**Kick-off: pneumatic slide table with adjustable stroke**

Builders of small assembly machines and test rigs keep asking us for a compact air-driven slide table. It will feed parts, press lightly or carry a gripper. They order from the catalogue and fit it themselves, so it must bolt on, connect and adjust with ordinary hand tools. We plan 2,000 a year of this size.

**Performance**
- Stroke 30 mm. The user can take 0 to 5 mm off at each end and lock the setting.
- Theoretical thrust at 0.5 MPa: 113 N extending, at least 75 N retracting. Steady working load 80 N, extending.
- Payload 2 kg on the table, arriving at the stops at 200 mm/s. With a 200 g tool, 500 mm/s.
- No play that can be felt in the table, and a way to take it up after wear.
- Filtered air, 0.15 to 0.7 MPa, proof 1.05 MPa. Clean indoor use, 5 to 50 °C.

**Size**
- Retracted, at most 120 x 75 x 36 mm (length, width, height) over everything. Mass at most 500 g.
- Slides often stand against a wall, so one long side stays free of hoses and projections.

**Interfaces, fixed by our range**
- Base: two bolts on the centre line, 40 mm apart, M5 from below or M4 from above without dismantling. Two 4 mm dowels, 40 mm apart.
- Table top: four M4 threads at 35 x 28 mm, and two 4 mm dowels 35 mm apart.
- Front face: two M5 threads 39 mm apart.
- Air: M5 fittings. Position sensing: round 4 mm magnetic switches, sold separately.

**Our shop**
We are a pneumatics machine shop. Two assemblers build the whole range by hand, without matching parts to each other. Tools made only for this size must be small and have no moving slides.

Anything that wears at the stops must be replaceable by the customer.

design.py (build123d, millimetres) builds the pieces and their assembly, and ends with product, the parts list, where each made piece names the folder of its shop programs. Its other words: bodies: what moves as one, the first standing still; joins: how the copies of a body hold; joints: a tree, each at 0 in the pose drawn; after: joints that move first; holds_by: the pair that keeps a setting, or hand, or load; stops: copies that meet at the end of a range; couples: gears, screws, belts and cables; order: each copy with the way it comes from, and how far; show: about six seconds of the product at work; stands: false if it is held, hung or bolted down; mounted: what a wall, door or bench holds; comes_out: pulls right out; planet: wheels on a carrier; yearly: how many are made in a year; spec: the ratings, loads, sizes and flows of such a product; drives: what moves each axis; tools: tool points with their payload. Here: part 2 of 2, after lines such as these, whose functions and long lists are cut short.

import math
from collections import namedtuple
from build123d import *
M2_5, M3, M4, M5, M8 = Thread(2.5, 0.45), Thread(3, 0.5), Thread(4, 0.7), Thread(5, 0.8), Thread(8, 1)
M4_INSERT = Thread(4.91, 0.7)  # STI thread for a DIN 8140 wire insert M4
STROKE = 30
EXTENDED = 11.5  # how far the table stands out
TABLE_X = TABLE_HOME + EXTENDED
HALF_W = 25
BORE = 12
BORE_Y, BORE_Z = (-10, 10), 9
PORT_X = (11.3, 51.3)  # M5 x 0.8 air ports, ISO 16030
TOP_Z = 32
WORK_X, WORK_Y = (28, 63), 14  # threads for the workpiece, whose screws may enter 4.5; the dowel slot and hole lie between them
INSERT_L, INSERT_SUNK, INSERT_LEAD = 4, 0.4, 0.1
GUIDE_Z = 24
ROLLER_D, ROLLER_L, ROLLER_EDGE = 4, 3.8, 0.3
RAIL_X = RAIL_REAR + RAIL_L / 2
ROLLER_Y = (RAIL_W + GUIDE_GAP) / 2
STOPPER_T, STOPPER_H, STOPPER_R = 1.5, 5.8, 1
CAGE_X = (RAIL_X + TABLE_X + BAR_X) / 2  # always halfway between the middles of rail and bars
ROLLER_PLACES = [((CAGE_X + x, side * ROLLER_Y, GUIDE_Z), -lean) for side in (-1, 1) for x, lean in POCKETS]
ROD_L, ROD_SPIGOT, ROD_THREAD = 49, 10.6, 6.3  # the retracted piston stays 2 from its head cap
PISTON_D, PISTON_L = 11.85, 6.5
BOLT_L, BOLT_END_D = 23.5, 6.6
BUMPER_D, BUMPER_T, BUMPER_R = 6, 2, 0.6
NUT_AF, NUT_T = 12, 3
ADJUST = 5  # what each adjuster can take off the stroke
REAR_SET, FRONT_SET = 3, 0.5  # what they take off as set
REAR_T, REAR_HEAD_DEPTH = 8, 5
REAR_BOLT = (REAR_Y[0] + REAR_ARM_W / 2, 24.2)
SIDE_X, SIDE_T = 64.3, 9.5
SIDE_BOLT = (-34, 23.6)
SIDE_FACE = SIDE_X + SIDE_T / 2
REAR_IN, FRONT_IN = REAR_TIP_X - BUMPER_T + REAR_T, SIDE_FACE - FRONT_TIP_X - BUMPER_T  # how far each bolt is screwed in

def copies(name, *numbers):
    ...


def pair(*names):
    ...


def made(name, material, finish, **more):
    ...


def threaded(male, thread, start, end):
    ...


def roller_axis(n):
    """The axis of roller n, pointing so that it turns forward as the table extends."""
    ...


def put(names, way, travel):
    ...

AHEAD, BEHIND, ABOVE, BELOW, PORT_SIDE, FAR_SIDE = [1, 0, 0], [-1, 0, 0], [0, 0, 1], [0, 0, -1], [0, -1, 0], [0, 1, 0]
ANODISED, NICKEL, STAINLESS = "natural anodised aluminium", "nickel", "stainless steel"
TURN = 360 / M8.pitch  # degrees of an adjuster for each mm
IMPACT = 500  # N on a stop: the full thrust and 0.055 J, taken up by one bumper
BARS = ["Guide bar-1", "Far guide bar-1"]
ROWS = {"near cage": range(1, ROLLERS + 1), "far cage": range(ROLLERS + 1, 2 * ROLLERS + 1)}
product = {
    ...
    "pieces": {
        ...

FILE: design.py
        **made("Guide bar", "tool steel O1", "blackened steel"),
        **made("Far guide bar", "tool steel O1", "blackened steel"),
        **made("Roller cage", "acetal (POM)", "white plastic"),
        **made("Bar stopper", "stainless steel 304", STAINLESS),
        **made("Rail stopper", "stainless steel 304", STAINLESS),
        **made("Rod", "stainless steel 303", STAINLESS, threads=[threaded(True, M4, (0, 0, -ROD_SPIGOT), (0, 0, ROD_THREAD - ROD_SPIGOT))]),
        **made("Piston", "aluminium 6061-T6", "aluminium", threads=[threaded(False, M4, (0, 0, 0), (0, 0, PISTON_L))]),
        **made("Magnet holder", "aluminium 6061-T6", "aluminium"),
        **made("Rod bumper", "TPU", "#c9cbb8 plastic"),
        **made("Rod cover", "aluminium 6061-T6", ANODISED),
        **made("Seal support", "brass C360", NICKEL),
        **made("Head cap", "aluminium 6061-T6", "black anodised aluminium"),
        **made("Floating bushing", "stainless steel 303", STAINLESS),
        **made("Adjuster bolt", "free-cutting steel 11SMnPb30", NICKEL, threads=[threaded(True, M8, (0, 0, 0), (0, 0, BOLT_L))]),
        **made("Bumper", "TPU", "#c9cbb8 plastic"),
        **made("Plate bumper", "TPU", "#c9cbb8 plastic"),
        "Roller": {"bought": "cylindrical bearing roller 4 x 3.8, 100Cr6, hardened and lapped", "material": "bearing steel 100Cr6", "finish": "polished steel", "grams": 0.37},
        "Magnet": {"bought": "ring magnet 10 x 7 x 3, magnetised along, neodymium", "material": "neodymium magnet", "finish": NICKEL, "grams": 0.9},
        "Piston seal": {"bought": "pneumatic piston seal 12 x 8 x 1.5, double acting, NBR, 10 bar", "material": "rubber NBR", "finish": "black rubber", "grams": 0.11},
        "Rod seal": {"bought": "pneumatic rod seal 6 x 9 x 2.5, NBR u-cup, 10 bar", "material": "rubber NBR", "finish": "black rubber", "grams": 0.1},
        "O-ring": {"bought": "ORING 9.5x1.5", "material": "rubber NBR"},
        "Cover O-ring": {"bought": "ORING 11x1", "material": "rubber NBR"},
        "Circlip": {"bought": "inverted bore circlip 13 x 1, lugs outward, groove 13.6 x 1.1", "material": "spring steel", "finish": "blackened spring steel", "grams": 0.42},
        "Stop ring": {"bought": "retaining washer DIN 6799 size 6, for shafts of 7 to 9", "material": "spring steel", "finish": "blackened spring steel", "grams": 0.4},
        "Thread insert": {"bought": "wire thread insert DIN 8140 M4 x 4, stainless", "material": "stainless steel 304", "finish": STAINLESS, "grams": 0.15,
                          "threads": [threaded(True, M4_INSERT, (0, 0, 0), (0, 0, -INSERT_L)), threaded(False, M4, (0, 0, 0), (0, 0, -INSERT_L))]},
        "Lock nut": {"bought": "thin hexagon nut M8x1, hexagon 12, 3 thick, nickel-plated steel", "material": "steel", "finish": NICKEL, "grams": 1.7,
                     "threads": [threaded(False, M8, (0, 0, 0), (0, 0, NUT_T))]},
        "Stopper screw": {"bought": "countersunk cross-recess screw ISO 7046 M2.5 x 6, stainless", "material": "stainless steel 304", "finish": STAINLESS, "grams": 0.27,
                          "threads": [threaded(True, M2_5, (0, 0, -STOPPER_T), (0, 0, -6))]},
        "Rail screw": {"bought": "ISO4762 M4x20", "finish": NICKEL},
        "Rear screw": {"bought": "ISO4762 M4x10", "finish": NICKEL},
        "Side screw": {"bought": "ISO4762 M4x18", "finish": NICKEL},
        "Striker screw": {"bought": "ISO4762 M4x14", "finish": NICKEL},
        "Bar screw": {"bought": "ISO4762 M3x8", "finish": NICKEL},
        "Plate screw": {"bought": "ISO4762 M3x12", "finish": NICKEL},
        "Bushing screw": {"bought": "ISO10642 M3x16", "finish": NICKEL},
        "Preload screw": {"bought": "ISO4026 M3x6"},
    },
    "bodies": {
        "body": ["Body-1"],
        "table": ["Table-1", "End plate-1", "Striker-1", "Plate bumper-1", *BARS, *copies("Thread insert", 1, 2, 3, 4), *copies("Bar screw", 1, 2, 3, 4),
                  *copies("Bar stopper", 1, 2, 3, 4), *copies("Stopper screw", 1, 2, 3, 4), *copies("Preload screw", 1, 2, 3),
                  *pair("Striker screw", "Plate screw", "Floating bushing", "Bushing screw", "Rod", "Rod bumper", "Magnet holder", "Magnet", "Piston", "Piston seal")],
        **{row: [f"Roller cage-{k}"] for k, row in enumerate(ROWS, 1)},
        **{f"roller {n}": [f"Roller-{n}"] for numbers in ROWS.values() for n in numbers},
        "rear adjuster": ["Adjuster bolt-1", "Bumper-1"],
        "front adjuster": ["Adjuster bolt-2", "Bumper-2", "Stop ring-1"],
        "rear nut": ["Lock nut-1"],
        "front nut": ["Lock nut-2"],
    },
    # Anaerobic sealant locks each piston's thread and shuts it against air. All screws take a medium thread locker.
    "joins": [["Piston-1", "Rod-1", "glue"], ["Piston-2", "Rod-2", "glue"],
              ["Bumper-1", "Adjuster bolt-1", "press"], ["Bumper-2", "Adjuster bolt-2", "press"], ["Stop ring-1", "Adjuster bolt-2", "snap"], ["Plate bumper-1", "End plate-1", "press"],
              ["Rod bumper-1", "Rod-1", "press"], ["Rod bumper-2", "Rod-2", "press"], *[[clip, "Body-1", "snap"] for clip in copies("Circlip", 1, 2, 3, 4)],
              *[[f"Roller-{n}", f"Roller cage-{k}", "snap"] for k, numbers in enumerate(ROWS.values(), 1) for n in numbers]],
    "joints": [
        {"name": "stroke", "type": "slide", "on": "body", "moves": "table", "at": [RAIL_X, 0, GUIDE_Z], "axis": AHEAD, "range": [-EXTENDED, STROKE - EXTENDED],
         "after": {"rear adjuster": REAR_SET * TURN, "front adjuster": FRONT_SET * TURN}},
        *[{"name": row, "type": "slide", "on": "body", "moves": row, "at": [CAGE_X, side * ROLLER_Y, GUIDE_Z], "axis": AHEAD,
           "range": [-EXTENDED / 2, (STROKE - EXTENDED) / 2]} for row, side in zip(ROWS, (-1, 1))],
        *[{"name": f"roller {n}", "type": "hinge", "on": row, "moves": f"roller {n}", "at": list(ROLLER_PLACES[n - 1][0]), "axis": roller_axis(n)}
          for row, numbers in ROWS.items() for n in numbers],
        # The nuts and the rear bolt screw right out, the front bolt only without its stop ring. Inward the bolts have no stop, and their range ends at the rated 5 mm
        {"name": "rear adjuster", "type": "screw", "on": "body", "moves": "rear adjuster", "at": [0, *REAR_BOLT], "axis": BEHIND, "pitch": M8.pitch,
         "range": [(REAR_SET - ADJUST) * TURN, (REAR_IN + NUT_T + BUMPER_T) * TURN], "comes_out": True, "after": {"rear nut": ADJUST * TURN},
         "holds_by": ["Lock nut-1", "Rear bracket-1"]},
        {"name": "front adjuster", "type": "screw", "on": "body", "moves": "front adjuster", "at": [SIDE_X, *SIDE_BOLT], "axis": AHEAD, "pitch": M8.pitch,
         "range": [(FRONT_SET - ADJUST) * TURN, FRONT_SET * TURN], "after": {"front nut": ADJUST * TURN},
         "holds_by": ["Lock nut-2", "Side bracket-1"]},
        {"name": "rear nut", "type": "screw", "on": "rear adjuster", "moves": "rear nut", "at": [-REAR_T, *REAR_BOLT], "axis": BEHIND, "pitch": M8.pitch,
         "range": [0, (BOLT_L - REAR_IN) * TURN], "comes_out": True},
        {"name": "front nut", "type": "screw", "on": "front adjuster", "moves": "front nut", "at": [SIDE_FACE, *SIDE_BOLT], "axis": AHEAD, "pitch": M8.pitch,
         "range": [0, (BOLT_L - FRONT_IN) * TURN], "comes_out": True},
    ],
    # With the rear adjuster backed off further, the end plate's bumper ends the same stroke. The stop ring keeps the front one from going past zero.
    "stops": [{"joint": "stroke", "at": -EXTENDED, "between": ["Bumper-1", "Table-1"]},
              {"joint": "stroke", "at": STROKE - EXTENDED, "between": ["Bumper-2", "Striker-1"]},
              {"joint": "front adjuster", "at": FRONT_SET * TURN, "between": ["Stop ring-1", "Side bracket-1"]}],
    "couples": [
        *[{"follows": row, "drive": "stroke", "ratio": 0.5, "friction": True, "planet": True, "between": [f"Roller-{numbers[0]}", "Rail-1"]} for row, numbers in ROWS.items()],
        *[{"follows": f"roller {n}", "drive": "stroke", "ratio": math.degrees(1 / ROLLER_D), "friction": True, "planet": True, "between": [f"Roller-{n}", bar]}
          for bar, numbers in zip(BARS, ROWS.values()) for n in numbers],
    ],
    # Supply: air at 0.15 to 0.7 MPa; the rear port extends the table, the front port retracts it.
    # There are no cables or boards: valve, throttles and dump valve are the host machine's, and switches are sold apart.
    # The host machine also guards the gaps at both adjusters and behind the end plate, which close with the full thrust.
    # 500 mm/s is for a light table; the bumpers take 0.055 J, which is 220 mm/s with the full payload
    "drives": [{"joint": "stroke", "by": ["Body-1", "Piston-1"], "rated": 113, "peak": 158, "speed": 500}],
    "tools": [{"on": "Table-1", "at": [TABLE_X + sum(WORK_X) / 2, 0, TOP_Z], "payload_kg": 2}],
    "order": [
        {"put": ["Body-1"]},
        *[step for k in (1, 2) for step in (
            {"group": f"head cap {k}", "steps": [{"put": [f"Head cap-{k}"]}, put([f"O-ring-{k}"], AHEAD, 10)]},
            put([f"@head cap {k}"], BEHIND, 20),
            put([f"Circlip-{k}"], BEHIND, 10),
            {"group": f"rod set {k}", "steps": [{"put": [f"Rod-{k}"]}, put([f"Magnet holder-{k}"], BEHIND, 20), put([f"Magnet-{k}"], BEHIND, 20),
                                                put([f"Piston-{k}"], BEHIND, 20), put([f"Piston seal-{k}"], BEHIND, 10), put([f"Rod bumper-{k}"], AHEAD, 60)]},
            put([f"@rod set {k}"], AHEAD, 60),
            {"group": f"rod cover {k}", "steps": [{"put": [f"Rod cover-{k}"]}, put([f"Cover O-ring-{k}"], BEHIND, 10), put([f"Rod seal-{k}"], AHEAD, 10)]},
            put([f"@rod cover {k}"], AHEAD, 40),
            put([f"Seal support-{k}"], AHEAD, 25),
            put([f"Circlip-{k + 2}"], AHEAD, 25))],
        {"group": "guide", "steps": [
            {"put": ["Table-1"]},
            put(copies("Thread insert", 1, 2, 3, 4), ABOVE, 10),
            put(BARS, BELOW, 15),
            put(copies("Bar screw", 1, 2, 3, 4), BELOW, 20),
            put(["Rail-1"], BELOW, 15),  # one hand holds it between the bars while the other feeds in the loaded cages
            *[step for k, numbers in enumerate(ROWS.values(), 1) for step in (
                {"group": f"roller row {k}", "steps": [{"put": [f"Roller cage-{k}"]}, put(copies("Roller", *numbers), PORT_SIDE, 10)]},
                put([f"@roller row {k}"], BEHIND, 65))],
            put(["Rail stopper-1", *pair("Bar stopper")], BEHIND, 20),
            put(copies("Stopper screw", 1, 2, 5), BEHIND, 20),
            put(["Rail stopper-2", *copies("Bar stopper", 3, 4)], AHEAD, 20),
            put(copies("Stopper screw", 3, 4, 6), AHEAD, 25),
            put(copies("Preload screw", 1, 2, 3), FAR_SIDE, 10)]},  # these take out the play; only then is the far bar screwed tight
        put(["@guide"], ABOVE, 20),
        put(pair("Rail screw"), BELOW, 30),
        {"group": "end plate", "steps": [{"put": ["End plate-1"]}, put(["Plate bumper-1"], BEHIND, 10), put(pair("Floating bushing"), BELOW, 15)]},
        put(["@end plate"], AHEAD, 20),
        put(pair("Plate screw", "Bushing screw"), AHEAD, 25),
        put(["Striker-1", "Side bracket-1"], PORT_SIDE, 20),
        put(pair("Striker screw", "Side screw"), PORT_SIDE, 25),
        put(["Rear bracket-1"], BEHIND, 20),
        put(copies("Rear screw", 1, 2, 3, 4), BEHIND, 20),
        *[step for k, (outward, inward) in enumerate(((BEHIND, AHEAD), (AHEAD, BEHIND)), 1) for step in (
            {"group": f"adjuster {k}", "steps": [{"put": [f"Adjuster bolt-{k}"]}, put([f"Bumper-{k}"], inward, 10)]},
            put([f"@adjuster {k}"], outward, 40),
            put([f"Lock nut-{k}"], outward, 30))],
        put(["Stop ring-1"], PORT_SIDE, 20),
    ],
    "show": [{"move": {"stroke": REAR_SET - EXTENDED}, "seconds": 0.8}, {"move": {"stroke": STROKE - EXTENDED - FRONT_SET}, "seconds": 1.2},
             {"move": {"stroke": REAR_SET - EXTENDED}, "seconds": 1.2}, {"move": {"stroke": STROKE - EXTENDED - FRONT_SET}, "seconds": 1.2}, {"move": {"stroke": 0}, "seconds": 1}],
    "stands": False,
    "mounted": ["Body-1"],
    "spec": {
        "grams": 410,
        "flows": [{"of": "air", "bar": 7, "in": [x, 1 - HALF_W, BORE_Z], "out": [x, BORE_Y[1] - BORE / 2 + 1, BORE_Z], "bore": 2} for x in PORT_X],
        "mates": [["Body-1", "M5"], ["End plate-1", "M5"]],
        "work": [{"drive": "stroke", "by": "fluid", "out": "stroke", "travel": STROKE, "newtons": 80, "rated": 113}],
        "loads": [{"in": "Body-1", "bar": 10.5}, {"on": "Table-1", "newtons": 20, "way": BELOW},
                  {"on": "Striker-1", "newtons": IMPACT, "way": BEHIND}, {"on": "Side bracket-1", "newtons": IMPACT, "way": AHEAD},
                  {"on": "Rear bracket-1", "newtons": IMPACT, "way": BEHIND}],
    },
}
